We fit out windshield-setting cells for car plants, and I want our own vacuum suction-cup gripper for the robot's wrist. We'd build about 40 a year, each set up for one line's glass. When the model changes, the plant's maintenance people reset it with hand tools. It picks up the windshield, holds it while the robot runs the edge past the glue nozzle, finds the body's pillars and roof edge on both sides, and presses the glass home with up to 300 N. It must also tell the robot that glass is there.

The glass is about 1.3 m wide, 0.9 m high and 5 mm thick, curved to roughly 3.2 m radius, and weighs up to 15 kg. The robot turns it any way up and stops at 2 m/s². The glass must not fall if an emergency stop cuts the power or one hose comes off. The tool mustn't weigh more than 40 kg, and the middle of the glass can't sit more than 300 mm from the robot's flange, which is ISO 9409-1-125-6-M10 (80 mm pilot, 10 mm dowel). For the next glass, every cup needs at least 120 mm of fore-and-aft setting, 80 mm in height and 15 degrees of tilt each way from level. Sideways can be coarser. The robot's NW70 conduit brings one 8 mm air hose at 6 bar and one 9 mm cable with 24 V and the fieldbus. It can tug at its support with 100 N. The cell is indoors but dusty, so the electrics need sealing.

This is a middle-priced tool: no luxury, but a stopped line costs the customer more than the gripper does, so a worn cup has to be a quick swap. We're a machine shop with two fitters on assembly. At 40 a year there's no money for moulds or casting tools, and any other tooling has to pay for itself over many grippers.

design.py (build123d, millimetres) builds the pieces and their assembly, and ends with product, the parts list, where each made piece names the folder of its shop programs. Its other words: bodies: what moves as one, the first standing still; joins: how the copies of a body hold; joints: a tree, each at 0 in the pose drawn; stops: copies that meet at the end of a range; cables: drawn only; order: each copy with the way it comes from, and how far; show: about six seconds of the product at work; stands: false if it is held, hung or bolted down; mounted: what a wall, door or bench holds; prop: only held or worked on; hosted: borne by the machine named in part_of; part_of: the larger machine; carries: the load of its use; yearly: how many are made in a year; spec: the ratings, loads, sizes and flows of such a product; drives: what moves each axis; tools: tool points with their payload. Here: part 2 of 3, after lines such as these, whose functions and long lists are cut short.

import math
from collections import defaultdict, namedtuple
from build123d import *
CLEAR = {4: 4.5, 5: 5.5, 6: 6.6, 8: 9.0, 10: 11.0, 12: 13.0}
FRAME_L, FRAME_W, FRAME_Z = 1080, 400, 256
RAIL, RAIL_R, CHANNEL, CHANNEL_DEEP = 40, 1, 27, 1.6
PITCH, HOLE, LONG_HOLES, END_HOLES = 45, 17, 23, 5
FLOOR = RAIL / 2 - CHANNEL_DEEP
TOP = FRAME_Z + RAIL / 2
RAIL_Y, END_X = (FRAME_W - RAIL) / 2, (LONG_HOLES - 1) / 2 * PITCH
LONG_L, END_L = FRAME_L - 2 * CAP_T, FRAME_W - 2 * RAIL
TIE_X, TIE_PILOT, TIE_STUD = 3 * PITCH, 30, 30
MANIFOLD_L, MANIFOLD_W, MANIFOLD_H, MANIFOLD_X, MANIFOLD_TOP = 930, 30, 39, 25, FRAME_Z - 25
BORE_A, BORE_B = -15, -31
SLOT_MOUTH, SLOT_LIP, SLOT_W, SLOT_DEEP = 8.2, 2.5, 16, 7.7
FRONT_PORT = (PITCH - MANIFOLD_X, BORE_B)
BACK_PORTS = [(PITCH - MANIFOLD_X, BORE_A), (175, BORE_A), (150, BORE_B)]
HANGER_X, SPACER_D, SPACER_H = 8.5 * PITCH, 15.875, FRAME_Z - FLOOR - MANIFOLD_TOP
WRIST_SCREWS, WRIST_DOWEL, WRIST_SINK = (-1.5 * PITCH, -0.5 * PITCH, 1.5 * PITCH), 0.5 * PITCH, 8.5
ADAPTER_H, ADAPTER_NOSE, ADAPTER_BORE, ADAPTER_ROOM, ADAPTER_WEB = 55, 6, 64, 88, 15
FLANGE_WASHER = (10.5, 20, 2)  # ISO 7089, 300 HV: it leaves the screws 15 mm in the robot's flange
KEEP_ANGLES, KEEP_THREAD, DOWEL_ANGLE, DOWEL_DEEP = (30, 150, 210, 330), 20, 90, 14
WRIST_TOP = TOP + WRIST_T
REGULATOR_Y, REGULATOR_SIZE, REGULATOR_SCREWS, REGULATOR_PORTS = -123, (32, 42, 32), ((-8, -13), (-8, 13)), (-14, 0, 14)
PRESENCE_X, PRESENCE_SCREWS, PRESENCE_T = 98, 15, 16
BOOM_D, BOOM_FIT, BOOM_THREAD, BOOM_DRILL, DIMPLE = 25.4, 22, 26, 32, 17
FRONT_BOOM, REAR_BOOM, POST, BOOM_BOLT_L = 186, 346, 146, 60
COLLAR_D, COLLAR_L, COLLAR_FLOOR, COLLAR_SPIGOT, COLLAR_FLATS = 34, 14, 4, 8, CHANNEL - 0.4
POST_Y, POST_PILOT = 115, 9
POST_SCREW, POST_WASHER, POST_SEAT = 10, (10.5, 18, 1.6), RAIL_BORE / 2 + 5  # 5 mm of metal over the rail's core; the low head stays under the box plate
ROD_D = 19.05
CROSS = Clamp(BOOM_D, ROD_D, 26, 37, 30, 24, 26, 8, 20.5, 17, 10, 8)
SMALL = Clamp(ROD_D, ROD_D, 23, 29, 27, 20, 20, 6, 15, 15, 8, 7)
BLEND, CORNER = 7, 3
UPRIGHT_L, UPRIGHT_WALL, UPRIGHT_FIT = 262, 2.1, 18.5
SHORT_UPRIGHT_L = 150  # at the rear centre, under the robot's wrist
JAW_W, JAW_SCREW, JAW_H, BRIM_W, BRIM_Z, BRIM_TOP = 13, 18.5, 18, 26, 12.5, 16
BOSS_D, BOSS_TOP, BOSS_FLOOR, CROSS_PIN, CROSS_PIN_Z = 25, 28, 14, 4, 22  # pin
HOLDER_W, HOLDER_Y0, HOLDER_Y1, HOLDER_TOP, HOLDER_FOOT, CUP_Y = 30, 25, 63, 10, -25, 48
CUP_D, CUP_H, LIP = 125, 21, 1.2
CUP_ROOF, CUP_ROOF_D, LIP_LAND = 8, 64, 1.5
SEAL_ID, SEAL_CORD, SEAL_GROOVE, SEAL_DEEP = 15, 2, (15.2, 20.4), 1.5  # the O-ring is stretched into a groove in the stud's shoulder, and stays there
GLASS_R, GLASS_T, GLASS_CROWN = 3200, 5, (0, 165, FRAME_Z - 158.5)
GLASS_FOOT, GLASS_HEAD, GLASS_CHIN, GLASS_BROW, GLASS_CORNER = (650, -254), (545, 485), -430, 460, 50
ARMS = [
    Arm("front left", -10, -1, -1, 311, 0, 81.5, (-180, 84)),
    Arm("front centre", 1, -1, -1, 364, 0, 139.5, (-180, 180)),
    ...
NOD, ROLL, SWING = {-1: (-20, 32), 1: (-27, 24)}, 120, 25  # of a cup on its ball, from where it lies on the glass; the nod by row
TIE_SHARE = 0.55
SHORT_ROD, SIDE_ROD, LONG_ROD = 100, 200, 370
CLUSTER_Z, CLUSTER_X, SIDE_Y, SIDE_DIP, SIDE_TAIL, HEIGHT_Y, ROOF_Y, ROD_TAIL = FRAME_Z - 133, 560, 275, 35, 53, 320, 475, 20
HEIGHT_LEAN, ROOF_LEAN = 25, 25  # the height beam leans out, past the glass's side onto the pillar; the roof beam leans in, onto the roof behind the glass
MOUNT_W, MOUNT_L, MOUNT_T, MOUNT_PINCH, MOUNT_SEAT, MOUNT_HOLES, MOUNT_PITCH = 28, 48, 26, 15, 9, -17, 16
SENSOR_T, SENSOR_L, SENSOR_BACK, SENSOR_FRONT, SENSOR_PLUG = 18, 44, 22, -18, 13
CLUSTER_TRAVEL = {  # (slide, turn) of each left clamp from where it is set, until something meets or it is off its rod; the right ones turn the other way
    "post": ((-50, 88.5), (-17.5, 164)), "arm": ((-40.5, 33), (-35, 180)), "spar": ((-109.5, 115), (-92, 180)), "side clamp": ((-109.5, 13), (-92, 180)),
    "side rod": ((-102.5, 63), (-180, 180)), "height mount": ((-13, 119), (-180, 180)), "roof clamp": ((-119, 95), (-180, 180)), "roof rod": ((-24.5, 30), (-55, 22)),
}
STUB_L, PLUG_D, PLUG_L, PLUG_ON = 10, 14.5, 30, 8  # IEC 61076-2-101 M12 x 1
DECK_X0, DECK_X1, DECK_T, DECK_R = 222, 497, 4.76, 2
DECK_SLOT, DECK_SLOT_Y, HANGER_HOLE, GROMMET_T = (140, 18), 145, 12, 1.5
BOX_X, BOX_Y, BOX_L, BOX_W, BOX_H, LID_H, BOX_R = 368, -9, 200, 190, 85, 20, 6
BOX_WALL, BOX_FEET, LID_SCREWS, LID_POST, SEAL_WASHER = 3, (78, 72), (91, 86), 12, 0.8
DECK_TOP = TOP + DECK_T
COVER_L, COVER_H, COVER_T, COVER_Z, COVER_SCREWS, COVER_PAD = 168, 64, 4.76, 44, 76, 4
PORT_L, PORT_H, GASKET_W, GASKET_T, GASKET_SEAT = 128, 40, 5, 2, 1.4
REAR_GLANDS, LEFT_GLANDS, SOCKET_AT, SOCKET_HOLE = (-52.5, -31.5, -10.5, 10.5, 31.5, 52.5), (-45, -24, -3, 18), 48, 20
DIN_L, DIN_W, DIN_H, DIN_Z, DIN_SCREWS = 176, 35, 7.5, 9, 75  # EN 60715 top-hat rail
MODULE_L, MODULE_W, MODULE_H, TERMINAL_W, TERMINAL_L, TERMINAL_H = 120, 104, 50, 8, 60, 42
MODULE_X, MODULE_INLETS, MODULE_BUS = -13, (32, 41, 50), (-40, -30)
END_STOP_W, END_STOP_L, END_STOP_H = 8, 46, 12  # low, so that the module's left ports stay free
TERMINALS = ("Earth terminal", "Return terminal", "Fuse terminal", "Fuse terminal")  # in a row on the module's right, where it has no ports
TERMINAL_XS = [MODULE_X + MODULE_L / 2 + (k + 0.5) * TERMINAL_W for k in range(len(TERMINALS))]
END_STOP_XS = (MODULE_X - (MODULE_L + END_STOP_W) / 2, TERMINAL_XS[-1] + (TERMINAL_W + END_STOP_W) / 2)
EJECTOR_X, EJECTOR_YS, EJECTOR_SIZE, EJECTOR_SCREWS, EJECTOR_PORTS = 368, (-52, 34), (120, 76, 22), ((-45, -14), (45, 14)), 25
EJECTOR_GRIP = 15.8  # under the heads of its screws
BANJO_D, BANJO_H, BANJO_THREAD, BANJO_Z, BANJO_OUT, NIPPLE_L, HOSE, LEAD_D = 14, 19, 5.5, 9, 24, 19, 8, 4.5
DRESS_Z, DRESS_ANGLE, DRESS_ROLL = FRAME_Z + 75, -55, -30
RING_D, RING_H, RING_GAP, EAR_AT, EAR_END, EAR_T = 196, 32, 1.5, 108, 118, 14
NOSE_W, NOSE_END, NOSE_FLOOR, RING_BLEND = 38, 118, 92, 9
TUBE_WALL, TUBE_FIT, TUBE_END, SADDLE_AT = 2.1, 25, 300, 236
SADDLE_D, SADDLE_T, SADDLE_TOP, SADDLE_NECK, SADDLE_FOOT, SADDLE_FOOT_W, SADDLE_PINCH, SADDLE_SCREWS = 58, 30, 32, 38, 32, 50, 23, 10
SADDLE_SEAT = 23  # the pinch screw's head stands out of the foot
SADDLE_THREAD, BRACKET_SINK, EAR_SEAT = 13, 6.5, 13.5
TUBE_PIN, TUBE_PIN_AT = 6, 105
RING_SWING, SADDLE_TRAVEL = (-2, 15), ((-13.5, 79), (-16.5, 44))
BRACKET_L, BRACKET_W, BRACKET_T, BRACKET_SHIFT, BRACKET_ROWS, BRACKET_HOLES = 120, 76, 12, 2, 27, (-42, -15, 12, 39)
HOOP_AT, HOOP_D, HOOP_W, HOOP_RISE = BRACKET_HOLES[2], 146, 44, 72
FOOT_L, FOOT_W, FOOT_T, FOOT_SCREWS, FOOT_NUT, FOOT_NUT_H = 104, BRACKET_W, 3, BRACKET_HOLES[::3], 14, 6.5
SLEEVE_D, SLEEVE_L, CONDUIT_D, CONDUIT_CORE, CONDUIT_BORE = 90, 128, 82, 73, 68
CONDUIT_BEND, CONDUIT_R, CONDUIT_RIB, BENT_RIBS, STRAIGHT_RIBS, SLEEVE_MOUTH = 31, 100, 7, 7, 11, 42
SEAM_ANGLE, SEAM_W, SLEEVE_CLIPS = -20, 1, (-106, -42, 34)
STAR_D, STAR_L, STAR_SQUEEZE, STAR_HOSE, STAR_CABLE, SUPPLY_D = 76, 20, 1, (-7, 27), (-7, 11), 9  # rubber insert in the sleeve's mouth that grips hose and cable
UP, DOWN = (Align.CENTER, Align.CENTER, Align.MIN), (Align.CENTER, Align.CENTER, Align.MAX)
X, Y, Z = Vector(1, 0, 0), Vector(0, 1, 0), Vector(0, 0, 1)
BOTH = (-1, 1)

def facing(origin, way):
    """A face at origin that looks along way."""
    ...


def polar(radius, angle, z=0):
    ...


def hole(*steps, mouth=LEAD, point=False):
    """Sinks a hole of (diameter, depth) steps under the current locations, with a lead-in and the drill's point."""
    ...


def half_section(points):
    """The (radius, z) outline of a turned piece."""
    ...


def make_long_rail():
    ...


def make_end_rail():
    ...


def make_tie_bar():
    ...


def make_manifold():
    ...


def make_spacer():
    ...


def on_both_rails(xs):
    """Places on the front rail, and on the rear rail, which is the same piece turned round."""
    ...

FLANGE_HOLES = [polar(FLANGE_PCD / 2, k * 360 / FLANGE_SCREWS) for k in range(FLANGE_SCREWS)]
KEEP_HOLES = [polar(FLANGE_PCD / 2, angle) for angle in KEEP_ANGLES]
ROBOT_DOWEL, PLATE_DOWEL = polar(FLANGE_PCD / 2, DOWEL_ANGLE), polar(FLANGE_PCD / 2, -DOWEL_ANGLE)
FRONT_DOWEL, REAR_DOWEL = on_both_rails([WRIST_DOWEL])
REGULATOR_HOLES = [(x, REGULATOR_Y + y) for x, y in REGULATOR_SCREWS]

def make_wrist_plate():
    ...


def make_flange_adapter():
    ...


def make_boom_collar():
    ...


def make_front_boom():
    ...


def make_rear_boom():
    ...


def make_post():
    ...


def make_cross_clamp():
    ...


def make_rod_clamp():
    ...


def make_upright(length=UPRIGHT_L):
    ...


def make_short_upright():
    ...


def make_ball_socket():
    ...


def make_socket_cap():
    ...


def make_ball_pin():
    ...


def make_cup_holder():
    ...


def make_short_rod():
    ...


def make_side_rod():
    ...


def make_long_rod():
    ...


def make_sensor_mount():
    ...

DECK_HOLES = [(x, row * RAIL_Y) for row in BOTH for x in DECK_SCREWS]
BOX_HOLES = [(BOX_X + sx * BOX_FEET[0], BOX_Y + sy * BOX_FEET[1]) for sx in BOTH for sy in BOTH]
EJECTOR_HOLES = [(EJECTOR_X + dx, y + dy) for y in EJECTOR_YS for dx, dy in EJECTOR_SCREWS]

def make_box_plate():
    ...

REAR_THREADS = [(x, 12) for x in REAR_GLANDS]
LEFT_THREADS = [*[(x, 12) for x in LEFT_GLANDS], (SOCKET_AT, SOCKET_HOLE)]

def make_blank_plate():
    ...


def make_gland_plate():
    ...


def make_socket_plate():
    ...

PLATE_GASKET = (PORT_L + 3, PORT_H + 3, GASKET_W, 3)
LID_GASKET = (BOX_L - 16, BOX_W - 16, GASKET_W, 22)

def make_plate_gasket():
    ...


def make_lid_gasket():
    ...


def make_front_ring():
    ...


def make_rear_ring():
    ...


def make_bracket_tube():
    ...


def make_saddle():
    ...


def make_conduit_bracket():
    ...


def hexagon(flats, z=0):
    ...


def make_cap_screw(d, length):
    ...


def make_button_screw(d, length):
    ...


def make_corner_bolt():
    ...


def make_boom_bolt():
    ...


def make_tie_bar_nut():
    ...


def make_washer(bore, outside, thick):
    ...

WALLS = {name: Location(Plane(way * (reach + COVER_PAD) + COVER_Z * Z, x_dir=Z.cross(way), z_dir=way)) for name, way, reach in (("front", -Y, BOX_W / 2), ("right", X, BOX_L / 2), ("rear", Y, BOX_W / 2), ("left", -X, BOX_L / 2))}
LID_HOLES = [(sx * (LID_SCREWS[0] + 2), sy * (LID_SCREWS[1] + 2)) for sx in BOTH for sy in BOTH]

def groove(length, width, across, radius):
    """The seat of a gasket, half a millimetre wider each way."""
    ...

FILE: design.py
def make_box():
    with BuildPart() as box:
        with BuildSketch():
            RectangleRounded(BOX_L, BOX_W, BOX_R)
        extrude(amount=BOX_H)
        with BuildSketch(Plane.XY.offset(BOX_WALL)):
            RectangleRounded(BOX_L - 2 * BOX_WALL, BOX_W - 2 * BOX_WALL, BOX_R - BOX_WALL)
            with Locations(*LID_HOLES):
                Rectangle(LID_POST, LID_POST, mode=Mode.SUBTRACT)
        extrude(amount=BOX_H - 2 * BOX_WALL, mode=Mode.SUBTRACT)
        with BuildSketch(Plane.XY.offset(BOX_H)):
            RectangleRounded(LID_GASKET[0] - 4, LID_GASKET[1] - 4, LID_GASKET[3] - 2)
        extrude(amount=-BOX_WALL, mode=Mode.SUBTRACT)
        extrude(Pos(0, 0, BOX_H) * groove(*LID_GASKET), -GASKET_SEAT, mode=Mode.SUBTRACT)
        for wall in WALLS.values():
            with BuildSketch(wall):
                RectangleRounded(COVER_L, COVER_H, CORNER)
            extrude(amount=-COVER_PAD)
            with Locations(wall):
                Box(PORT_L, PORT_H, COVER_PAD + 2 * BOX_WALL, align=DOWN, mode=Mode.SUBTRACT)
                with GridLocations(2 * COVER_SCREWS, 0, 2, 1):
                    Cylinder(5.5, 12, align=DOWN)
                    hole((5, 10), mouth=0)
            extrude(wall * groove(*PLATE_GASKET), -GASKET_SEAT, mode=Mode.SUBTRACT)
        with Locations(*[(side * DIN_SCREWS, 0, DIN_Z) for side in BOTH]):
            Cylinder(7, DIN_Z - 1, align=DOWN)
            hole((4, DIN_Z - 1), mouth=0)
        with Locations(*[(x - BOX_X, y - BOX_Y, BOX_WALL) for x, y in BOX_HOLES]):
            hole((CLEAR[4], BOX_WALL), mouth=0)
        with Locations(*[(x, y, BOX_H) for x, y in LID_HOLES]):
            hole((4, 14), mouth=0)
    return box.part


def make_box_lid():
    with BuildPart() as lid:
        with BuildSketch():
            RectangleRounded(BOX_L, BOX_W, BOX_R)
        extrude(amount=LID_H)
        fillet(lid.edges().group_by(Axis.Z)[-1], 2)
        chamfer(lid.edges().group_by(Axis.Z)[0], 0.6)
        with BuildSketch():
            RectangleRounded(LID_GASKET[0] - 4, LID_GASKET[1] - 4, LID_GASKET[3] - 2)
        extrude(amount=LID_H - BOX_WALL, mode=Mode.SUBTRACT)
        with Locations(*[(x, y, LID_H) for x, y in LID_HOLES]):
            hole((7.6, 5), (CLEAR[4], LID_H), mouth=0)
    return lid.part


def make_din_rail():
    with BuildPart() as rail:
        with BuildSketch(Plane.YZ):
            with BuildLine():
                Polyline((0, 0), (13.5, 0), (13.5, DIN_H - 1), (DIN_W / 2, DIN_H - 1), (DIN_W / 2, DIN_H), (12.5, DIN_H), (12.5, 1), (0, 1))
                mirror(about=Plane.YZ)
            make_face()
        extrude(amount=DIN_L / 2, both=True)
        with GridLocations(2 * DIN_SCREWS, 0, 2, 1):
            Hole(CLEAR[4] / 2)
    return rail.part


def clip_foot():
    """The two springy hooks with which a unit grips the top-hat rail."""
    with BuildSketch(Plane.YZ) as foot:
        with BuildLine():
            Polyline((DIN_W / 2, 0), (DIN_W / 2, -1), (DIN_W / 2 - 0.6, -1), (DIN_W / 2 + 0.4, -4), (DIN_W / 2 + 1.2, -4), (DIN_W / 2 + 1.2, 0), close=True)
        make_face()
        mirror(about=Plane.YZ)
    return foot.sketch


MODULE_Z = COVER_Z - DIN_Z - DIN_H


def make_io_module():
    with BuildPart() as module:
        Box(MODULE_L, MODULE_W, MODULE_H, align=UP)
        chamfer(module.edges().group_by(Axis.Z)[-1].filter_by(Axis.X), 8)
        extrude(clip_foot(), MODULE_L / 2, both=True)
        with Locations(*[facing((x, MODULE_W / 2, MODULE_Z), Y) for x in REAR_GLANDS], *[facing((-MODULE_L / 2, -y, MODULE_Z), -X) for y in LEFT_GLANDS]):
            hole((9, 4), mouth=0)
        with Locations(*[(x, 20, MODULE_H) for x in MODULE_INLETS], (*MODULE_BUS, MODULE_H)):
            hole((6, 4), mouth=0)
    return module.part


def make_terminal():
    with BuildPart() as terminal:
        Box(TERMINAL_W, TERMINAL_L, TERMINAL_H, align=UP)
        chamfer(terminal.edges().group_by(Axis.Z)[-1].filter_by(Axis.X), 4)
        extrude(clip_foot(), TERMINAL_W / 2, both=True)
        with Locations(*[(0, side * 20, TERMINAL_H) for side in BOTH]):
            hole((4, 4), mouth=0)
    return terminal.part


def make_end_stop():
    # Its screw draws the foot against the rail's lips; both are drawn as one
    with BuildPart() as stop:
        Box(END_STOP_W, END_STOP_L, END_STOP_H, align=UP)
        chamfer(stop.edges().group_by(Axis.Z)[-1].filter_by(Axis.X), 4)
        extrude(clip_foot(), END_STOP_W / 2, both=True)
        with Locations((0, 0, END_STOP_H)):
            hole((5.5, 3), mouth=0)
    return stop.part


def make_gland():
    with BuildPart() as gland:  # M12 x 1.5
        revolve(half_section([(0, -8), (6, -8), (6, 5.5), (8.35, 5.5), (8.35, 16), (7.9, 17.2), (6, 22), (0, 22)]), Axis.Z)
        extrude(hexagon(15), 3.5)
        Hole(LEAD_D / 2)
    return gland.part


def make_supply_socket():
    with BuildPart() as socket:
        revolve(half_section([(0, -9), (SOCKET_HOLE / 2, -9), (SOCKET_HOLE / 2, 0), (11.5, 0), (11.5, 16), (0, 16)]), Axis.Z)
        extrude(hexagon(26), 4)
    return socket.part


HOOD_H, HOOD_CABLE = 44, (0, 24, 28)


def make_supply_plug():
    # Its coupling nut turns in the keyed hood; both are drawn as one
    with BuildPart() as plug:
        with BuildSketch():
            with Locations((0, 3)):
                RectangleRounded(32, 42, 12)
        extrude(amount=HOOD_H - 5)
        fillet(plug.edges().group_by(Axis.Z)[-1], 9)
        with Locations(facing((0, 0, 0), -Z)):
            hole((23, 11), mouth=0)
        with Locations(facing((0, 20, HOOD_CABLE[1]), Y)):
            Cylinder(7.5, HOOD_CABLE[2] - 20, align=UP)
    return plug.part


def conduit_at(rib):
    """The conduit's cross section, so many ribs out from the sleeve."""
    bent = min(rib, BENT_RIBS)
    return Pos(0, CONDUIT_R, -SLEEVE_L) * Rot(CONDUIT_BEND * bent / BENT_RIBS, 0, 0) * Pos(0, -CONDUIT_R, (bent - rib) * CONDUIT_RIB)


def make_conduit_end():
    """A ribbed hoop with a ball sleeve and the last of the corrugated tube; its axis is Z and its foot looks along -Y."""
    # The sleeve swivels in the hoop, and the tube bends and runs on along the arm; all are drawn as one stiff piece
    r, w, sleeve, ribs = HOOP_D / 2, HOOP_W / 2, SLEEVE_D / 2, BENT_RIBS + STRAIGHT_RIBS
    hoop = [(sleeve + 5, w), (r - 14, w), (r - 8, w - 2), (r - 4, w - 6), (r - 2, 11), (r - 5, 10), (r - 5, 7), (r - 0.5, 6), (r, 3)]
    with BuildPart() as end:
        revolve(half_section([(0, SLEEVE_MOUTH), (sleeve + 2, SLEEVE_MOUTH), (sleeve + 2, w + 6), *hoop, *[(a, -b) for a, b in hoop[::-1]], (sleeve, -w - 8), (sleeve, 22 - SLEEVE_L), (sleeve + 3, 9 - SLEEVE_L), (sleeve + 9, -SLEEVE_L), (0, -SLEEVE_L)]), Axis.Z)
        with Locations((0, -HOOP_RISE, 0)):
            Box(FOOT_W, 19, HOOP_W - 9, align=(Align.CENTER, Align.MIN, Align.CENTER))
            Box(FOOT_W, FOOT_T, HOOP_W, align=(Align.CENTER, Align.MAX, Align.CENTER), mode=Mode.SUBTRACT)
        with Locations(*[(side * (r - 4), 0, 0) for side in BOTH]):  # hinge and latch
            Box(20, 24, HOOP_W - 14)
        with Locations((-r - 6, 0, 0)):  # window of the latch
            Box(6, 12, HOOP_W - 26, mode=Mode.SUBTRACT)
        with Locations(Rot(0, 0, SEAM_ANGLE)):  # the sleeve is two shells, held shut by ribbed clips
            with Locations(*[(side * (sleeve + 5), 0, -SLEEVE_L) for side in BOTH]):
                Box(12, SEAM_W, SLEEVE_L - w - 8, align=UP, mode=Mode.SUBTRACT)
            with Locations(*[(side * (sleeve + 2), 0, z + dz) for side in BOTH for z in SLEEVE_CLIPS for dz in (-2.5, 2.5)]):
                Box(12, 30, 2.5)
        with Locations((0, 0, SLEEVE_MOUTH)):
            hole((STAR_D, STAR_L), mouth=1)
        outside = [(k + part, d) for k in range(ribs) for part, d in ((0.35, CONDUIT_CORE), (0.5, CONDUIT_D), (0.85, CONDUIT_D), (1, CONDUIT_CORE))]
        inside = [(k, CONDUIT_BORE) for k in (*range(1, BENT_RIBS + 1), ribs + 1)]
        for rings, root, mode in ((outside, 10 - SLEEVE_L, Mode.ADD), (inside, SLEEVE_MOUTH + 1, Mode.SUBTRACT)):
            sections = [(Pos(0, 0, root), rings[0][1]), *[(conduit_at(rib), d) for rib, d in rings]]
            loft([at * Face(Wire.make_circle(d / 2)) for at, d in sections], ruled=True, mode=mode)
    return end.part


FOOT_HOLES = [(x, side * BRACKET_ROWS) for x in FOOT_SCREWS for side in BOTH]


def make_holder_foot():
    """The steel plate on which the hoop comes riveted, with four weld nuts."""
    with BuildPart() as foot:
        with BuildSketch():
            with Locations((sum(FOOT_SCREWS) / 2, 0)):
                RectangleRounded(FOOT_L, FOOT_W, CORNER)
        extrude(amount=FOOT_T)
        with BuildSketch(Plane.XY.offset(FOOT_T)):
            with Locations(*FOOT_HOLES):
                RegularPolygon(FOOT_NUT / 2, 6, major_radius=False, rotation=30)
        extrude(amount=FOOT_NUT_H)
        with Locations(*FOOT_HOLES):
            Hole(8 / 2)
        with Locations(*[(BRACKET_HOLES[1], side * BRACKET_ROWS) for side in BOTH]):
            Hole(CLEAR[8] / 2)
    return foot.part


def make_cable_star():
    """Hose and cable are laid in through slits, which the sleeve squeezes shut."""
    with BuildPart() as star:
        Cylinder((STAR_D + STAR_SQUEEZE) / 2, STAR_L, align=DOWN)
        chamfer(star.edges().filter_by(GeomType.CIRCLE), 1)
        for at, d in ((STAR_HOSE, HOSE), (STAR_CABLE, SUPPLY_D)):
            with Locations(at):
                hole((d, STAR_L), mouth=1)
    return star.part


GLASS_CENTRE = Vector(GLASS_CROWN) - GLASS_R * Z


def make_windshield():
    (x0, y0), (x1, y1) = GLASS_FOOT, GLASS_HEAD
    with BuildPart() as glass:
        with BuildSketch() as outline:
            with BuildLine():
                ThreePointArc((-x0, y0), (0, GLASS_CHIN), (x0, y0))
                Line((x0, y0), (x1, y1))
                ThreePointArc((x1, y1), (0, GLASS_BROW), (-x1, y1))
                Line((-x1, y1), (-x0, y0))
            make_face()
            fillet(outline.vertices(), GLASS_CORNER)
        extrude(amount=FRAME_Z, both=True)
        with Locations(Pos(GLASS_CENTRE) * Rot(90, 0, 0)):
            Sphere(GLASS_R, mode=Mode.INTERSECT)
            Sphere(GLASS_R - GLASS_T, mode=Mode.SUBTRACT)
    return glass.part


# ---------------------------------------------------------------- where each copy sits, and how it gets there
# Pinch screws are tightened to 15 N m (M8) and 6 N m (M6), as are the sockets' M6, and the post screws to 30 N m.
# No liquid threadlocker comes near plastic, which it cracks. The screws of the polycarbonate box (floor, rail, covers, lid) and
#   those of sensors, ejectors and regulator are bought with a dry nylon patch (DIN 267-28): M4 to 1.2 N m, M5 to 2 N m.
# The other screws, which clamp metal on metal, and the ball pins get medium threadlocker, which is not listed as a join

places, bodies = defaultdict(list), defaultdict(list, frame=[])
joins, joints, stops, order, cables = [], [], [], [], []


def spot(place, *point):
    return (place * Pos(*point)).position


def aim(place, way):
    return spot(place, way) - place.position


def triple(vector):
    return [round(v, 4) for v in vector]


def frame_of(origin, x, y):
    return Location(Plane(origin, x_dir=x, z_dir=x.cross(y)))


def copy(piece, place, body="frame"):
    places[piece].append(place)
    bodies[body].append(f"{piece}-{len(places[piece])}")
    return bodies[body][-1]


def move(steps, names, way, travel):
    steps.append({"put": list(names), "from": triple(way), "travel": travel})


def put(steps, piece, place, travel, body="frame", way=Z):
    """A new copy, which comes in from its own direction way."""
    name = copy(piece, place, body)
    move(steps, [name], aim(place, way), travel)
    return name


def put_all(steps, piece, spots, travel, body="frame"):
    """Copies that go in side by side."""
    names = [copy(piece, place, body) for place in spots]
    move(steps, names, aim(spots[0], Z), travel)
    return names


def begin(piece, place, body="frame"):
    """The first copy of a group that is built aside, and the group's steps."""
    name = copy(piece, place, body)
    return name, [{"put": [name]}]


def put_group(steps, name, group, way, travel):
    steps.append({"group": name, "steps": group})
    move(steps, ["@" + name], way, travel)


def turn_slide(name, on, moves, at, axis, clamp, bar, slide, turn, comes_out=True):
    """A bar in a clamp's bore: it is set by hand, and the pinch screw keeps it."""
    joints.append({"name": name, "type": "turn-slide", "on": on, "moves": moves, "at": triple(at), "axis": triple(axis), "range": {"slide": triple(slide), "turn": triple(turn)}, "holds_by": [clamp, bar], "comes_out": comes_out})


def pinch_screws(steps, c, place, body):
    piece = "Cross clamp screw" if c is CROSS else "Rod clamp screw"
    put(steps, piece, place * Pos(-c.bar_screw, 0, c.seat), 35, body)
    put(steps, piece, place * facing((c.offset + c.rod_screw, -c.seat, 0), -Y), 35, body)


def put_boom(steps, piece, seat):
    """A boom in its collar on the rail's channel at seat."""
    collar, group = begin("Boom collar", seat)
    boom = put(group, piece, seat * Pos(0, 0, COLLAR_FLOOR), 15)
    joins.append([boom, collar, "press"])
    put_group(steps, boom.lower(), group, aim(seat, Z), 15)
    return boom


def pin_tube(steps, tube, boss, piece, place, travel, body):
    """The tube slides home, wet with retaining compound, and is turned until a drift passes the cross holes; a spring pin follows."""
    pin = put(steps, piece, place, travel, body)
    joins.extend([[tube, boss, "glue"], [pin, boss, "press"]])


def put_banjo(steps, at, way, outlet, body="frame"):
    """A banjo in a port that looks along way; gives the place where its hose leaves."""
    place = Location(Plane(at, x_dir=outlet, z_dir=way))
    put(steps, "Banjo", place, 10, body)
    return place * facing((BANJO_OUT, 0, BANJO_Z), X)


def put_fitting(steps, at, way):
    put(steps, "Hose fitting", facing(at, way), 10)
    return facing(at + NIPPLE_L * way, way)


def put_plug(steps, socket, body="frame"):
    """The plug on a device's M12 socket; gives the place where its lead leaves."""
    put(steps, "Plug", socket * Pos(0, 0, STUB_L), 12, body)
    return socket * Pos(0, 0, STUB_L + PLUG_L - PLUG_ON)


def build_rail(row):
    """A long rail with its three booms, whose bolts are driven before the frame is closed; gives its steps and the booms."""
    _, steps = begin("Long rail", Pos(0, row * RAIL_Y, FRAME_Z) * Rot(0, 0, 90 + 90 * row))
    seats = [Location(Plane((arm.station * PITCH, row * (RAIL_Y + FLOOR), FRAME_Z), x_dir=X, z_dir=row * Y)) for arm in ARMS if arm.row == row]
    booms = [put_boom(steps, "Front boom" if row < 0 else "Rear boom", seat) for seat in seats]
    put_all(steps, "Boom bolt", [seat * facing((0, 0, -2 * FLOOR), -Z) for seat in seats], 70)
    return steps, booms


def build_frame():
    """Gives the six booms."""
    (front, front_booms), (rear, rear_booms) = build_rail(-1), build_rail(1)
    order.extend(front)
    for side in BOTH:
        put(order, "End rail", Pos(side * END_X, 0, FRAME_Z) * Rot(0, 0, 90), 10, way=X)
    put(order, "Tie bar", facing((TIE_X, 0, FRAME_Z), Y), 70)
    put_group(order, "rear rail", rear, Y, 70)
    for row in BOTH:
        outside = row * (RAIL_Y + FLOOR)
        put_all(order, "Corner bolt", [facing((side * END_X, outside, FRAME_Z), row * Y) for side in BOTH], 70)
        put(order, "Tie bar nut", facing((TIE_X, outside, FRAME_Z), row * Y), 30)
    for rail, row in (("Long rail-1", -1), ("Long rail-2", 1)):
        for side in BOTH:
            joins.append([put(order, "Rail cap", facing((side * LONG_L / 2, row * RAIL_Y, FRAME_Z), side * X), 15), rail, "press"])
    return front_booms + rear_booms


def build_manifold():
    """Gives the places where the hoses leave, by what they lead to."""
    at = Vector(MANIFOLD_X, -RAIL_Y, MANIFOLD_TOP)
    _, group = begin("Manifold", Pos(at))
    for side in BOTH:
        put(group, "Slot nut", Pos(side * HANGER_X, -RAIL_Y, MANIFOLD_TOP - SLOT_LIP), 130, way=side * X)
    ports = {}
    for end, side in zip(("left", "right"), BOTH):
        for row, z, outlet in (("front", BORE_A, -Y), ("rear", BORE_B, Y)):
            ports[f"{row} {end}"] = put_banjo(group, at + (side * MANIFOLD_L / 2, 0, z), side * X, outlet)
    ports["front centre"] = put_fitting(group, at + (FRONT_PORT[0], -MANIFOLD_W / 2, FRONT_PORT[1]), -Y)
    for name, (x, z) in zip(("rear centre", "circuit A", "circuit B"), BACK_PORTS):
        ports[name] = put_fitting(group, at + (x, MANIFOLD_W / 2, z), Y)
    for side in BOTH:
        put(group, "Spacer", Pos(side * HANGER_X, -RAIL_Y, MANIFOLD_TOP), 10)
    put_group(order, "manifold", group, -Z, 30)
    put_all(order, "Hanger screw", [Pos(side * HANGER_X, -RAIL_Y, FRAME_Z + FLOOR) for side in BOTH], 55)
    return ports


def build_post(side):
    post = put_boom(order, "Post", Location(Plane((side * END_X, POST_Y, FRAME_Z - FLOOR), x_dir=Y, z_dir=-Z)))
    seat = Pos(side * END_X, POST_Y, FRAME_Z + POST_SEAT)
    put(order, "Post washer", seat, 15)
    put(order, "Post screw", seat * Pos(0, 0, POST_WASHER[2]), 70)
    return post


DRESS = Pos(0, 0, DRESS_Z) * Rot(0, 0, DRESS_ANGLE)
SADDLE = DRESS * Pos(SADDLE_AT, 0, 0) * Rot(DRESS_ROLL, 0, 0) * frame_of((0, 0, 0), Y, Z)
BRACKET = SADDLE * frame_of((0, SADDLE_TOP, 0), X, -Z)
HOOP = BRACKET * frame_of((HOOP_AT, 0, BRACKET_T + FOOT_T + HOOP_RISE), Y, Z)


def build_ring(steps, adapter):
    ring, group = begin("Front ring", DRESS, "ring")
    tube = put(group, "Bracket tube", DRESS * frame_of((NOSE_FLOOR, 0, 0), Y, Z), 30, "ring")
    pin_tube(group, tube, ring, "Tube pin", DRESS * Pos(TUBE_PIN_AT, 0, -RING_H / 2), 35, "ring")
    joins.append([put(group, "Tube cap", DRESS * facing((TUBE_END, 0, 0), X), 15, "ring"), tube, "press"])
    put_group(steps, "front ring", group, aim(DRESS, X), 90)
    put(steps, "Rear ring", DRESS * Rot(0, 0, 180), 90, "ring", X)
    put_all(steps, "Ring screw", [DRESS * facing((-EAR_SEAT, side * EAR_AT, 0), -X) for side in BOTH], 40, "ring")
    joints.append({"name": "ring", "type": "hinge", "on": "frame", "moves": "ring", "at": triple(DRESS.position), "axis": triple(Z), "range": list(RING_SWING), "holds_by": [ring, adapter]})


def build_wrist():
    """Gives the places where the glass sensors' leads leave."""
    _, group = begin("Wrist plate", Pos(0, 0, TOP))
    adapter, dowelled = begin("Flange adapter", Pos(0, 0, WRIST_TOP))
    for at, z, way in ((PLATE_DOWEL, DOWEL_DEEP, -Z), (ROBOT_DOWEL, ADAPTER_H - DOWEL_DEEP, Z)):
        joins.append([put(dowelled, "Flange dowel", facing(at + (WRIST_TOP + z) * Z, way), 20), adapter, "press"])
    put_group(group, "adapter", dowelled, Z, 15)
    put_all(group, "Adapter screw", [facing(at + TOP * Z, -Z) for at in KEEP_HOLES], 40)
    build_ring(group, adapter)
    put(group, "Regulator", Pos(0, REGULATOR_Y, WRIST_TOP), 60)
    put_all(group, "Regulator screw", [Pos(x, y, WRIST_TOP + REGULATOR_SIZE[2] - 5) for x, y in REGULATOR_HOLES], 40)
    leads = []
    for side in BOTH:
        at = Pos(side * PRESENCE_X, 0, TOP)
        put(group, "Glass sensor", at, 10, way=-Z)
        put_all(group, "Sensor screw", [at * facing((0, end * PRESENCE_SCREWS, -PRESENCE_T), -Z) for end in BOTH], 30)
        leads.append(put_plug(group, at * facing((0, 22, -PRESENCE_T / 2), Y)))
    for rail, (x, y) in (("Long rail-1", FRONT_DOWEL), ("Long rail-2", REAR_DOWEL)):
        joins.append([put(order, "Rail dowel", Pos(x, y, TOP - 12), 15), rail, "press"])
    put_group(order, "wrist", group, Z, 40)
    put_all(order, "Wrist screw", [Pos(x, y, WRIST_TOP - WRIST_SINK) for x, y in on_both_rails(WRIST_SCREWS)], 40)
    return leads


def set_to_glass(x, y, heading):
    """The places of the socket and of the cup's ball, when the upright at x, y is set so that its cup lies on the glass."""
    stand = math.sqrt(GLASS_R**2 - (CUP_D / 2 - LIP_LAND) ** 2) + CUP_H - HOLDER_FOOT
    ball = Vector(x, y, GLASS_CENTRE.Z + math.sqrt(stand**2 + CUP_Y**2 - (x - GLASS_CENTRE.X) ** 2 - (y - GLASS_CENTRE.Y) ** 2))
    socket = Pos(ball) * Rot(0, 0, heading)
    out = (ball - GLASS_CENTRE).normalized()
    across = aim(socket, Y).cross(out).normalized()
    return socket, frame_of(ball, across, out.cross(across)) * Rot(-math.degrees(math.atan(CUP_Y / stand)), 0, 0)


def build_arm(arm, boom):
    """Gives the place of the ball's socket, and where the hose leaves the cup."""
    slider, stem, head = (f"{arm.name} {part}" for part in ("clamp", "upright", "cup"))
    at = Pos(arm.station * PITCH, arm.row * arm.reach, FRAME_Z) * Rot(0, 0, 90 - 90 * arm.side)
    axis = spot(at, CROSS.offset, 0, 0)
    socket_at, ball_at = set_to_glass(axis.X, axis.Y, arm.heading)

    lip = ball_at * Pos(0, CUP_Y, HOLDER_FOOT - CUP_H)
    sucker = [{"put": [copy("Cup insert", lip, head), copy("Cup", lip, head)]}]
    put(sucker, "Cup seal", lip * Pos(0, 0, CUP_H - SEAL_DEEP / 2), 15, head)
    _, cup_group = begin("Cup holder", ball_at, head)
    pin = put(cup_group, "Ball pin", ball_at * Rot(-90, 0, 0), 15, head, -Z)
    put_group(cup_group, f"{arm.name} cup with its seal", sucker, aim(lip, -Z), 15)
    banjo = put_banjo(cup_group, spot(ball_at, HOLDER_W / 2, CUP_Y, 0), aim(ball_at, X), aim(ball_at, Z + 1.2 * arm.row * Y), head)

    socket, group = begin("Ball socket", socket_at, stem)
    upright, upright_l = ("Short upright", SHORT_UPRIGHT_L) if arm.name == "rear centre" else ("Upright", UPRIGHT_L)
    tube = put(group, upright, socket_at * Pos(0, 0, BOSS_FLOOR), 20, stem)
    pin_tube(group, tube, socket, "Cross pin", socket_at * facing((0, -12, CROSS_PIN_Z), Y), 30, stem)
    cap = copy("Socket cap", socket_at, stem)
    cup_group.append({"put": [cap], "path": [[0, 0, -12], triple(aim(socket_at, -60 * Y))]})
    put_group(group, head, cup_group, -Z, 30)
    put_all(group, "Socket screw", [socket_at * Pos(side * JAW_SCREW, 0, BRIM_TOP) for side in BOTH], 35, stem)

    clamp = copy("Cross clamp", at, slider)
    length = FRONT_BOOM if arm.row < 0 else REAR_BOOM
    way_off = RAIL_Y + FLOOR + COLLAR_FLOOR + length - arm.reach + CROSS.width / 2
    move(order, [clamp], arm.row * Y, way_off + 5)
    put_group(order, stem, group, -Z, 150)
    pinch_screws(order, CROSS, at, slider)

    rise = round(FRAME_Z - CROSS.height / 2 - spot(socket_at, 0, 0, BOSS_TOP).Z - 0.3, 1)
    drop = spot(socket_at, 0, 0, BOSS_FLOOR + upright_l).Z - (FRAME_Z - CROSS.height / 2)
    turn_slide(f"{arm.name} reach", "frame", slider, at.position, arm.row * Y, clamp, boom, [-arm.inward, way_off], arm.swing)
    turn_slide(f"{arm.name} height", slider, stem, axis, Z, clamp, tube, [-round(drop), rise], [-180, 180])
    stops.append({"joint": f"{arm.name} height.slide", "at": rise, "between": [socket, clamp]})
    nod, roll = ("lean", "tilt") if "centre" in arm.name else ("tilt", "lean")
    joints.append({"name": f"{arm.name} swivel", "type": "ball", "on": stem, "moves": head, "at": triple(ball_at.position), "axis": triple(aim(ball_at, Z)), "range": {nod: list(NOD[arm.row]), roll: [-ROLL, ROLL], "turn": [-SWING, SWING]}, "holds_by": [socket, pin]})
    return socket_at, banjo


def put_sensor(steps, piece, at, plug_way, travel, way, body):
    """A mount slid onto a rod, with its sensor and plug; gives the mount, and the place where the lead leaves.
    The sensor lies on whichever of its sides turns its plug to plug_way, so that left and right are mirror images."""
    mount, group = begin("Sensor mount", at, body)
    face = at * Pos(MOUNT_W / 2, MOUNT_HOLES, 0)
    sensor = face if aim(at, Z).dot(plug_way) > 0 else face * Pos(SENSOR_T, 0, 0) * Rot(0, 180, 0)
    move(group, [copy(piece, sensor, body)], aim(at, X), 10)
    put_all(group, "Sensor screw", [face * facing((SENSOR_T, 0, side * MOUNT_PITCH / 2), X) for side in BOTH], 30, body)
    lead = put_plug(group, sensor * Pos(SENSOR_T / 2, SENSOR_PLUG, SENSOR_L / 2), body)
    put_group(steps, mount.lower(), group, way, travel)
    put(steps, "Mount screw", at * facing((MOUNT_SEAT, MOUNT_PINCH, 0), X), 30, body)
    return mount, lead


def dipped(side, angle):
    """The way outward on that side, dipped by angle, and the way up square to it."""
    dip = polar(1, -angle)
    return Vector(side * dip.X, 0, dip.Y), Vector(-side * dip.Y, 0, dip.X)


def build_cluster(hand, side, post):
    """The rods at one rear corner. Gives, for each sensor, its body and the place where its lead leaves."""
    swing, arm, spar, saddle, outrigger, rider, tip, dropper = (f"{hand} {part}" for part in ("post clamp", "sensor arm", "sensor spar", "side clamp", "side rod", "height mount", "roof clamp", "roof rod"))
    (down_out, up_out), (height_out, height_up), (roof_out, roof_up) = (dipped(side, angle) for angle in (SIDE_DIP, -HEIGHT_LEAN, ROOF_LEAN))
    on_post = frame_of((side * END_X, POST_Y, CLUSTER_Z), Y, Z)
    on_arm = frame_of((side * CLUSTER_X, POST_Y + CROSS.offset, CLUSTER_Z), Z, -side * X)
    spar_z = CLUSTER_Z + SMALL.offset
    on_spar = frame_of((side * CLUSTER_X, SIDE_Y, spar_z), up_out, Y)
    on_tip = frame_of((side * CLUSTER_X, ROOF_Y, spar_z), roof_out, Y)
    crossing, drop = spot(on_spar, SMALL.offset, 0, 0), spot(on_tip, SMALL.offset, 0, 0)

    first = put(order, "Cross clamp", on_post, 60, swing, -Y)
    arm_rod = put(order, "Short rod", facing(spot(on_post, CROSS.offset, 0, -side * ROD_TAIL), side * X), 45, arm)
    pinch_screws(order, CROSS, on_post, swing)
    second = put(order, "Rod clamp", on_arm, 40, arm, -Y)
    long_rod = put(order, "Long rod", facing(spot(on_arm, SMALL.offset, 0, 0) - ROD_TAIL * Y, Y), 45, spar)
    pinch_screws(order, SMALL, on_arm, arm)
    third = put(order, "Rod clamp", on_spar, 240, saddle, Y)
    side_rod = put(order, "Side rod", facing(crossing - SIDE_TAIL * down_out, down_out), 75, outrigger)
    pinch_screws(order, SMALL, on_spar, saddle)
    pillar_mount, pillar = put_sensor(order, "Pillar sensor", frame_of(crossing + (SIDE_ROD - SIDE_TAIL - MOUNT_T / 2) * down_out, -Y, up_out), -down_out, 35, down_out, outrigger)
    height_mount, height = put_sensor(order, "Height sensor", frame_of((side * CLUSTER_X, HEIGHT_Y, spar_z), -height_out, height_up), Y, 205, Y, rider)
    fourth = put(order, "Rod clamp", on_tip, 40, tip, Y)
    roof_rod = put(order, "Short rod", facing(drop + ROD_TAIL * roof_up, -roof_up), 40, dropper)
    pinch_screws(order, SMALL, on_tip, tip)
    roof_mount, roof = put_sensor(order, "Roof sensor", frame_of(drop + (ROD_TAIL - SHORT_ROD + 24) * roof_up, Y, roof_out), roof_up, 105, -roof_up, dropper)
    joins.extend([[second, arm_rod, "clamp"], [pillar_mount, side_rod, "clamp"], [roof_mount, roof_rod, "clamp"]])

    travel = {name: (slide, sorted(-side * angle for angle in turn)) for name, (slide, turn) in CLUSTER_TRAVEL.items()}
    turn_slide(f"{hand} post", "frame", swing, on_post.position, Z, first, post, *travel["post"])
    turn_slide(f"{hand} arm", swing, arm, on_arm.position, side * X, first, arm_rod, *travel["arm"])
    turn_slide(f"{hand} spar", arm, spar, on_spar.position, Y, second, long_rod, *travel["spar"])
    turn_slide(f"{hand} side clamp", spar, saddle, on_spar.position, Y, third, long_rod, *travel["side clamp"], comes_out=False)
    turn_slide(f"{hand} side rod", saddle, outrigger, crossing, down_out, third, side_rod, *travel["side rod"])
    turn_slide(f"{hand} height mount", spar, rider, on_spar.position, Y, height_mount, long_rod, *travel["height mount"], comes_out=False)
    turn_slide(f"{hand} roof clamp", spar, tip, on_tip.position, Y, fourth, long_rod, *travel["roof clamp"])
    turn_slide(f"{hand} roof rod", tip, dropper, drop, -roof_up, fourth, roof_rod, *travel["roof rod"])
    return [(outrigger, pillar), (rider, height), (dropper, roof)]


BOX = Pos(BOX_X, BOX_Y, DECK_TOP)
DIN = BOX * Pos(0, 0, DIN_Z + DIN_H)
MODULE = DIN * Pos(MODULE_X, 0, 0)


def build_box():
    """Gives the places where the ejectors' leads leave."""
    _, group = begin("Box plate", Pos(0, 0, TOP))
    leads = []
    for y in EJECTOR_YS:
        at = Pos(EJECTOR_X, y, TOP)
        put(group, "Ejector", at, 10, way=-Z)
        leads.append(put_plug(group, at * facing((-EJECTOR_SIZE[0] / 2, EJECTOR_PORTS, -EJECTOR_SIZE[2] / 2), -X)))
    put_all(group, "Ejector screw", [facing((x, y, TOP - EJECTOR_GRIP), -Z) for x, y in EJECTOR_HOLES], 30)
    put(group, "Grommet", Pos(BOX_X, DECK_SLOT_Y, TOP), 10)
    put(group, "Box", BOX, 10)
    put_all(group, "Sealing washer", [Pos(x, y, DECK_TOP + BOX_WALL) for x, y in BOX_HOLES], 90)
    put_all(group, "Box screw", [Pos(x, y, DECK_TOP + BOX_WALL + SEAL_WASHER) for x, y in BOX_HOLES], 90)
    rail = put(group, "Top hat rail", BOX * Pos(0, 0, DIN_Z), 90)
    put_all(group, "Box screw", [BOX * Pos(side * DIN_SCREWS, 0, DIN_Z + 1) for side in BOTH], 90)
    joins.append([put(group, "Fieldbus module", MODULE, 90), rail, "snap"])
    for piece, x in zip(TERMINALS, TERMINAL_XS):
        joins.append([put(group, piece, DIN * Pos(x, 0, 0), 90), rail, "snap"])
    for x in END_STOP_XS:
        stop = put(group, "End stop", DIN * Pos(x, 0, 0), 90)
        joins.extend([[stop, rail, "clamp"], [stop, rail, "snap"]])  # it clips on like a terminal, and its screw then locks it
    for name, piece, threads in (("front", "Blank plate", ()), ("right", "Blank plate", ()), ("rear", "Gland plate", REAR_THREADS), ("left", "Socket plate", LEFT_THREADS)):
        wall = BOX * WALLS[name]
        put(group, "Plate gasket", wall * Pos(0, 0, -GASKET_SEAT), 10)
        put(group, piece, wall, 10)
        put_all(group, "Front screw" if name == "front" else "Cover screw", [wall * Pos(side * COVER_SCREWS, 0, COVER_T) for side in BOTH], 20)
        for x, d in threads:
            put(group, "Gland" if d == 12 else "Supply socket", wall * Pos(x, 0, COVER_T), 15)
    put(group, "Supply plug", BOX * WALLS["left"] * Pos(SOCKET_AT, 0, COVER_T + 5), 15)
    put(group, "Lid gasket", BOX * Pos(0, 0, BOX_H - GASKET_SEAT), 10)
    put(group, "Box lid", BOX * Pos(0, 0, BOX_H), 10)
    put_all(group, "Lid screw", [BOX * Pos(x, y, BOX_H + LID_H - 5) for x, y in LID_HOLES], 35)
    # The washers fill the rails' channel, so that the plate is clamped on metal
    put_all(order, "Channel washer", [Pos(x, y, FRAME_Z + FLOOR) for x, y in DECK_HOLES], 10)
    put_group(order, "junction box", group, Z, 40)
    put_all(order, "Plate screw", [Pos(x, y, DECK_TOP) for x, y in DECK_HOLES], 25)
    return leads

def build_conduit_end():
    saddle, group = begin("Saddle", SADDLE, "conduit")
    put(group, "Conduit bracket", BRACKET, 10, "conduit")
    put_all(group, "Bracket screw", [BRACKET * Pos(side * SADDLE_SCREWS, 0, BRACKET_T - BRACKET_SINK) for side in BOTH], 25, "conduit")
    end = copy("Conduit end", HOOP, "conduit")
    move(group, [end, copy("Holder foot", BRACKET * Pos(0, 0, BRACKET_T), "conduit")], aim(BRACKET, Z), 10)
    put_all(group, "Holder screw", [BRACKET * facing((x, y, 0), -Z) for x, y in FOOT_HOLES], 30, "conduit")
    joins.append([put(group, "Cable star", HOOP * Pos(0, 0, SLEEVE_MOUTH), 25, "conduit"), end, "press"])
    put(group, "Saddle screw", SADDLE * facing((-SADDLE_SEAT, -SADDLE_PINCH, 0), -X), 45, "conduit")
    put_group(order, "conduit end", group, aim(DRESS, X), 110)
    turn_slide("saddle", "ring", "conduit", SADDLE.position, aim(DRESS, X), saddle, "Bracket tube-1", *SADDLE_TRAVEL)


booms = build_frame()
ports = build_manifold()
posts = [build_post(side) for side in BOTH]
glass_leads = build_wrist()
ejector_leads = build_box()
heads = [build_arm(arm, boom) for arm, boom in zip(ARMS, booms)]
clusters = [build_cluster(hand, side, post) for hand, side, post in zip(("left", "right"), BOTH, posts)]
build_conduit_end()
put_all(order, "Flange washer", [facing(at + TOP * Z, -Z) for at in FLANGE_HOLES], 10)
flange_screws = put_all(order, "Flange screw", [facing(at + (TOP - FLANGE_WASHER[2]) * Z, -Z) for at in FLANGE_HOLES], 95)
put(order, "Windshield", Pos(), 60, "glass", -Z)
joints.append({"name": "glass", "type": "slide", "on": "frame", "moves": "glass", "at": list(GLASS_CROWN), "axis": [0, 0, -1], "range": [0, 450], "loose": True})  # the vacuum holds it until the blow-off


# ---------------------------------------------------------------- hoses and cables
# Air, 6 bar, 2 x 100 l/min: red hose from the conduit -> regulator -> two ejectors. Ejector A draws on the manifold's upper bore
#   (front left, front right and rear centre cups), ejector B on the lower one (front centre, rear left and rear right).
# Sensor rail, 24 V 0.5 A from the robot's cabinet: hybrid cable -> supply socket -> 2 A fuse -> fieldbus module -> its ports 1 to 6
#   for the laser sensors (rear glands), 7 and 8 for the glass sensors, 9 and 10 for the ejectors' vacuum switches (left glands).
# Valve rail, 24 V 0.25 A, which the cell's emergency stop cuts: hybrid cable -> second 2 A fuse -> ports 9 and 10 -> suction and
#   blow-off valves. Without it suction stays on and blow-off shut, so the glass is kept.
# 0 V returns over the blue terminal, earth goes to the top-hat rail, and the fieldbus pair straight to the module.
# Each M12 lead carries both poles of its supply and the signal; an ejector's has the valve rail as well.
# The cable star in the conduit's mouth takes the pull of the robot's wrist off hose and cable; beyond it nothing moves.
# Hoses are cut and leads are tied once the clamps are set, so they have no slack for a setting's whole range

CLEAR_HOSE, BLACK_LEAD = "#dfe3de plastic", "black rubber"
UNDER_RAILS = FRAME_Z - RAIL / 2 - 8
LEAD_TIES = (-7, -3, 0, 4)  # the rear rail's holes through which the left cluster's leads are tied
HOSE_TIES = (-1, 1)  # the end rails' holes through which the outer rear hoses are tied
AIR_TIES, CENTRE_TIES = (-20, -60), (20,)  # along the tie bar: the air supply, and the rear centre hose
POST_TIE_Z, SIDE_TIE = FRAME_Z - 60, 50  # where the sensors' leads are tied to the post, and along the side rod
PAIR_TIE, PAIR_GAP = Vector(252, -88, FRAME_Z + 150), 16  # where the supply cable hangs in a tie, so far under the air hose


def via(x, y, z, way, body="frame"):
    return [body, triple(Vector(x, y, z)), triple(Vector(way).normalized())]


def leaving(place, depth=0, body="frame"):
    """A cable's way out of a port, from that deep inside it."""
    return via(*spot(place, 0, 0, -depth), aim(place, Z), body)


def entering(place, depth=0, body="frame"):
    return via(*spot(place, 0, 0, -depth), aim(place, -Z), body)


def lay(d, finish, *through):
    cables.append({"d": d, "finish": finish, "through": list(through)})


def tie(place, held, body="frame", finish="white plastic"):
    """A cable tie in place's XY plane, drawn tight round the circles (x, y, diameter) that it holds."""
    loop = []
    for angle in range(0, 360, 30):
        out = polar(1, angle)
        point = max((Vector(x, y) + out * (d / 2 + 1) for x, y, d in held), key=out.dot)
        loop.append(via(*spot(place, point), aim(place, Z.cross(out)), body))
    lay(2, finish, *loop, loop[0])


def tie_beside(place, tube, d, body="frame"):
    """Ties a hose or lead of diameter d to the +X side of a tube on place's Z; gives the point that it runs through."""
    off = (tube + d) / 2 + 0.2
    tie(place, [(0, 0, tube), (off, 0, d)], body)
    return spot(place, off, 0, 0)


def tie_under_rail(place, d, across):
    """Ties hoses or leads side by side under a rail on place's Z, through one of its holes; gives the points that they run through."""
    under = [(x, -(RAIL + d) / 2 - 0.2, d) for x in across]
    tie(place, [*[(side * RAIL / 2, y, 0.5) for side in BOTH for y in (-HOLE / 2, -RAIL / 2)], *under], finish="black plastic")
    return [spot(place, x, y, 0) for x, y, _ in under]


def along_tie_bar(ys, angle, way):
    """A hose's way through its ties on the tie bar, on the side that lies at that angle from +X toward +Z."""
    return [via(*tie_beside(frame_of((TIE_X, y, FRAME_Z), X, Z) * Rot(0, 0, angle), BOOM_D, HOSE), way) for y in ys]


def lay_cup_hoses():
    for arm, (socket, banjo) in zip(ARMS, heads):
        stem, port, x = f"{arm.name} upright", ports[arm.name], arm.station * PITCH
        if arm.row < 0:
            way = [via(*tie_beside(socket * Pos(0, 0, TIE_SHARE * (FRAME_Z - socket.position.Z)), ROD_D, HOSE, stem), -Z, stem)]
            if arm.station == 1:
                way.insert(0, via(*tie_beside(frame_of((x, -282, FRAME_Z), -Z, X), BOOM_D, HOSE), -Y))
        elif arm.station == 1:
            way = [*along_tie_bar(CENTRE_TIES, -120, Y), via(x + 50, 105, UNDER_RAILS - 16, Y - 0.6 * X - 0.3 * Z)]
        else:
            way = [via(*tie_under_rail(frame_of((arm.side * END_X, k * PITCH, FRAME_Z), arm.side * X, Z), HOSE, [-17])[0], Y) for k in HOSE_TIES]
            way += [via(arm.side * (END_X - 45), POST_Y + 15, UNDER_RAILS - 45, Y - 0.5 * Z)]
        lay(HOSE, CLEAR_HOSE, leaving(port, 10), leaving(port, -2), *way, entering(banjo, -2, f"{arm.name} cup"), entering(banjo, 10, f"{arm.name} cup"))


def from_conduit(offset):
    """From the conduit's open end through the cable star, offset from the axis."""
    sections = [conduit_at(rib) for rib in (BENT_RIBS + STRAIGHT_RIBS - 1, BENT_RIBS, 0)] + [Pos(0, 0, SLEEVE_MOUTH - depth) for depth in (STAR_L, 0)]
    return [leaving(HOOP * section * Pos(*offset), 0, "conduit") for section in sections]


def lay_air():
    collets = [facing((REGULATOR_SIZE[0] / 2 + 6, REGULATOR_Y + y, WRIST_TOP + REGULATOR_SIZE[2] / 2), X) for y in REGULATOR_PORTS]
    face = EJECTOR_X - EJECTOR_SIZE[0] / 2 - 6
    for collet_at, y, lane, circuit in zip(collets, EJECTOR_YS, (-132, -121), "AB"):
        air, vacuum = (facing((face, y + dy, TOP - EJECTOR_SIZE[2] / 2), -X) for dy in (-EJECTOR_PORTS, 0))
        lay(HOSE, BLACK_LEAD, leaving(collet_at, 10), leaving(collet_at, -2), via(64, lane, TOP, 0.2 * X - Z), via(TIE_X - 15, lane + 10, UNDER_RAILS, X + 0.3 * Y), entering(air, -2), entering(air, 10))
        feed = ports[f"circuit {circuit}"]
        lay(HOSE, BLACK_LEAD, leaving(vacuum, 10), leaving(vacuum, -2), entering(feed, -2), entering(feed, 10))
    tie(frame_of(PAIR_TIE, X, Z), [(0, PAIR_GAP, HOSE), (0, 0, SUPPLY_D)], "conduit")
    lay(HOSE, "#c8303c plastic", *from_conduit(STAR_HOSE), via(*PAIR_TIE + PAIR_GAP * Z, Y + 0.1 * Z, "conduit"), via(215, 15, FRAME_Z + 178, Y - 0.6 * X - 0.1 * Z), via(175, 68, FRAME_Z + 85, -Z - 0.2 * X), via(160, 38, FRAME_Z - 6, -Y - 0.8 * Z - 0.4 * X),
        *along_tie_bar(AIR_TIES, -90, -Y), via(102, -98, UNDER_RAILS + 12, -X - 0.3 * Y + 0.2 * Z), via(66, -106, TOP, Z - 0.3 * X), entering(collets[2], -2), entering(collets[2], 10))


def into_box(wall, x):
    """Through the gland at x on that wall, to the module's port behind it."""
    port = facing((-x, MODULE_W / 2, MODULE_Z), Y) if wall == "rear" else facing((-MODULE_L / 2, -x, MODULE_Z), -X)
    return [*[entering(BOX * WALLS[wall] * Pos(x, 0, COVER_T + z)) for z in (24, -10)], entering(MODULE * port, -2), entering(MODULE * port, 4)]


def from_plug(plug, body="frame"):
    return [leaving(plug, PLUG_L - PLUG_ON + 6, body), leaving(plug, 0, body)]


def lay_leads():
    glands = iter(REAR_GLANDS[::-1])
    under_rail = [tie_under_rail(frame_of((station * PITCH, RAIL_Y, FRAME_Z), Y, Z), LEAD_D, (-5, 0, 5)) for station in LEAD_TIES]
    for side, hand, cluster in zip(BOTH, ("left", "right"), clusters):
        spar, spar_z, (down_out, up_out) = f"{hand} sensor spar", CLUSTER_Z + SMALL.offset, dipped(side, SIDE_DIP)
        beside = lambda inward, y, up, way: via(side * (CLUSTER_X - inward), y, spar_z + up, way, spar)
        post = Pos(side * END_X, POST_Y, POST_TIE_Z)
        round_post = [polar((BOOM_D + LEAD_D) / 2 + 0.2, 90 + side * (70 - 20 * k)) for k in range(len(cluster))]
        tie(post, [(0, 0, BOOM_D), *[(p.X, p.Y, LEAD_D) for p in round_post]])
        for k, (body, plug) in enumerate(cluster):
            x, (px, py, pz) = next(glands), plug.position
            way = from_plug(plug, body)
            if k == 0:  # pillar sensor: up its rod
                tied = frame_of(Vector(side * CLUSTER_X, SIDE_Y, spar_z) + SMALL.offset * up_out + SIDE_TIE * down_out, -Y, up_out)
                way += [via(*tie_beside(tied, ROD_D, LEAD_D, body), -down_out, body), beside(-10, SIDE_Y - 44, 22, -Y - side * X)]
            elif k == 1:  # height sensor: a loop, and back under it
                way += [via(px, py + 24, pz - 24, -Z, body), via(px, py - 10, pz - 46, -Y, body), beside(30, SIDE_Y, -48, 0.4 * Z - Y)]
            else:  # roof sensor: over its clamp, and under the side rod's tail
                way += [via(px + side * 8, py - 26, pz + 34, -Y - 0.3 * side * X + 0.1 * Z, body), beside(34, HEIGHT_Y + 15, 24, -Y - 0.2 * Z - 0.2 * side * X), beside(38, SIDE_Y - 10, 4, -Y)]
            way += [beside(46 - 7 * k, SIDE_Y - 85, 2, -Y - 0.5 * side * X), via(*spot(post, round_post[k]), Z)]
            if side < 0:
                way += [via(-END_X + 65, RAIL_Y - 35 + 5 * k, UNDER_RAILS - 3, X + 0.6 * Y), *[via(*points[k], X) for points in under_rail], via(BOX_X - x - 35, DECK_SLOT_Y, UNDER_RAILS + 3, X - 0.2 * Y)]
            lay(LEAD_D, BLACK_LEAD, *way, via(BOX_X - x, DECK_SLOT_Y, TOP, Z), *into_box("rear", x))
    drop = DECK_X0 - 14
    for plug, x in zip(ejector_leads, LEFT_GLANDS[::-3]):
        lay(LEAD_D, BLACK_LEAD, *from_plug(plug), via(drop + 28, plug.position.Y, plug.position.Z, -X), via(drop, (plug.position.Y + BOX_Y - x) / 2, DECK_TOP + 14, Z), *into_box("left", x))
    for plug, x, lane in zip(glass_leads, LEFT_GLANDS[1:3], (100, 85)):
        lay(LEAD_D, BLACK_LEAD, *from_plug(plug), via(plug.position.X + 12, lane - 8, FRAME_Z - 6, 0.5 * (X + Y) - Z), via(TIE_X + 8, lane, UNDER_RAILS + 2, X), via(drop - 20, BOX_Y - x + 25, FRAME_Z - 2, 0.4 * (X + Z) - Y), via(drop, BOX_Y - x, DECK_TOP + 14, Z), *into_box("left", x))


def lay_supply():
    socket = BOX * WALLS["left"] * Pos(SOCKET_AT, 0, COVER_T)
    lay(SUPPLY_D, BLACK_LEAD, *from_conduit(STAR_CABLE), via(*PAIR_TIE, Y - 0.2 * X - 0.3 * Z, "conduit"), entering(socket * facing((0, HOOD_CABLE[2], 5 + HOOD_CABLE[1]), Y), 1))
    entry = lambda x, y: DIN * Pos(x, y, TERMINAL_H)
    for k, (colour, x) in enumerate(zip(("#7fae2c", "#2c5cb0", "#6b3a1e", "#c0281e"), TERMINAL_XS)):
        pin = polar(6, 67.5 - 45 * k)
        front = [via(*spot(MODULE, along, -MODULE_W / 2 - 12 - pin.X, MODULE_Z + pin.Y), X) for along in (-MODULE_L / 2, x - MODULE_X - 45)]
        lay(2, f"{colour} plastic", leaving(socket * facing((pin.X, pin.Y, -9), -Z), 1), *front, via(*spot(DIN, x, -36, MODULE_H + 9), Y), entering(entry(x, -20), 3))
        if k:
            inlet = MODULE * Pos(MODULE_INLETS[-k], 20, MODULE_H)
            lay(2, f"{colour} plastic", leaving(entry(x, 20), 3), via(*spot(DIN, (x + MODULE_X + MODULE_INLETS[-k]) / 2, 20, MODULE_H + 4 + 6 * k), -X), entering(inlet, 3))
    lay(3, "#3c9a48 plastic", leaving(socket * facing((-3, 0, -9), -Z), 1), via(*spot(MODULE, -MODULE_L / 2 - 12, 3 - SOCKET_AT, MODULE_H - 6), Z), via(*spot(MODULE, -56, -37, MODULE_H + 17), X + 0.4 * Y), entering(MODULE * Pos(*MODULE_BUS, MODULE_H), 3))


lay_cup_hoses()
lay_air()
lay_leads()
lay_supply()


def placed(piece, shape):
    return [place * shape for place in places[piece]]


if __name__ == "__main__":
    assembly = Compound(children=[
        *placed("Long rail", make_long_rail()),  # Long rail
        *placed("End rail", make_end_rail()),  # End rail
        *placed("Tie bar", make_tie_bar()),  # Tie bar
        *placed("Manifold", make_manifold()),  # Manifold
        *placed("Spacer", make_spacer()),  # Spacer
        *placed("Wrist plate", make_wrist_plate()),  # Wrist plate
        *placed("Flange adapter", make_flange_adapter()),  # Flange adapter
        *placed("Boom collar", make_boom_collar()),  # Boom collar
        *placed("Front boom", make_front_boom()),  # Front boom
        *placed("Rear boom", make_rear_boom()),  # Rear boom
        *placed("Post", make_post()),  # Post
        *placed("Cross clamp", make_cross_clamp()),  # Cross clamp
        *placed("Rod clamp", make_rod_clamp()),  # Rod clamp
        *placed("Upright", make_upright()),  # Upright
        *placed("Short upright", make_short_upright()),  # Short upright
        *placed("Ball socket", make_ball_socket()),  # Ball socket
        *placed("Socket cap", make_socket_cap()),  # Socket cap
        *placed("Ball pin", make_ball_pin()),  # Ball pin
        *placed("Cup holder", make_cup_holder()),  # Cup holder
        *placed("Short rod", make_short_rod()),  # Short rod
        *placed("Side rod", make_side_rod()),  # Side rod
        *placed("Long rod", make_long_rod()),  # Long rod
        *placed("Sensor mount", make_sensor_mount()),  # Sensor mount
        *placed("Box plate", make_box_plate()),  # Box plate
        *placed("Blank plate", make_blank_plate()),  # Blank plate
        *placed("Gland plate", make_gland_plate()),  # Gland plate
        *placed("Socket plate", make_socket_plate()),  # Socket plate
        *placed("Plate gasket", make_plate_gasket()),  # Plate gasket
        *placed("Lid gasket", make_lid_gasket()),  # Lid gasket
        *placed("Front ring", make_front_ring()),  # Front ring
        *placed("Rear ring", make_rear_ring()),  # Rear ring
        *placed("Bracket tube", make_bracket_tube()),  # Bracket tube
        *placed("Saddle", make_saddle()),  # Saddle
        *placed("Conduit bracket", make_conduit_bracket()),  # Conduit bracket
        *placed("Corner bolt", make_corner_bolt()),  # Corner bolt
        *placed("Tie bar nut", make_tie_bar_nut()),  # Tie bar nut
        *placed("Boom bolt", make_boom_bolt()),  # Boom bolt
        *placed("Post screw", make_button_screw(POST_SCREW, 55)),  # Post screw
        *placed("Post washer", make_washer(*POST_WASHER)),  # Post washer
        *placed("Hanger screw", make_cap_screw(6, 50)),  # Hanger screw
        *placed("Wrist screw", make_cap_screw(8, 25)),  # Wrist screw
        *placed("Adapter screw", make_cap_screw(8, 35)),  # Adapter screw
        *placed("Regulator screw", make_cap_screw(4, 35)),  # Regulator screw
        *placed("Sensor screw", make_cap_screw(4, 25)),  # Sensor screw
        *placed("Plate screw", make_cap_screw(6, 16)),  # Plate screw
        *placed("Cross clamp screw", make_cap_screw(8, 20)),  # Cross clamp screw
        *placed("Rod clamp screw", make_cap_screw(6, 16)),  # Rod clamp screw
        *placed("Socket screw", make_cap_screw(6, 25)),  # Socket screw
        *placed("Mount screw", make_cap_screw(6, 20)),  # Mount screw
        *placed("Ring screw", make_cap_screw(8, 25)),  # Ring screw
        *placed("Saddle screw", make_cap_screw(8, 40)),  # Saddle screw
        *placed("Flange screw", make_cap_screw(10, 90)),  # Flange screw
        *placed("Flange washer", make_washer(*FLANGE_WASHER)),  # Flange washer
        *placed("Box screw", make_button_screw(4, 8)),  # Box screw
        *placed("Front screw", make_button_screw(5, 12)),  # Front screw
        *placed("Cover screw", make_button_screw(5, 12)),  # Cover screw
        *placed("Ejector screw", make_cap_screw(4, 20)),  # Ejector screw
        *placed("Lid screw", make_cap_screw(4, 25)),  # Lid screw
        *placed("Bracket screw", make_cap_screw(6, 16)),  # Bracket screw
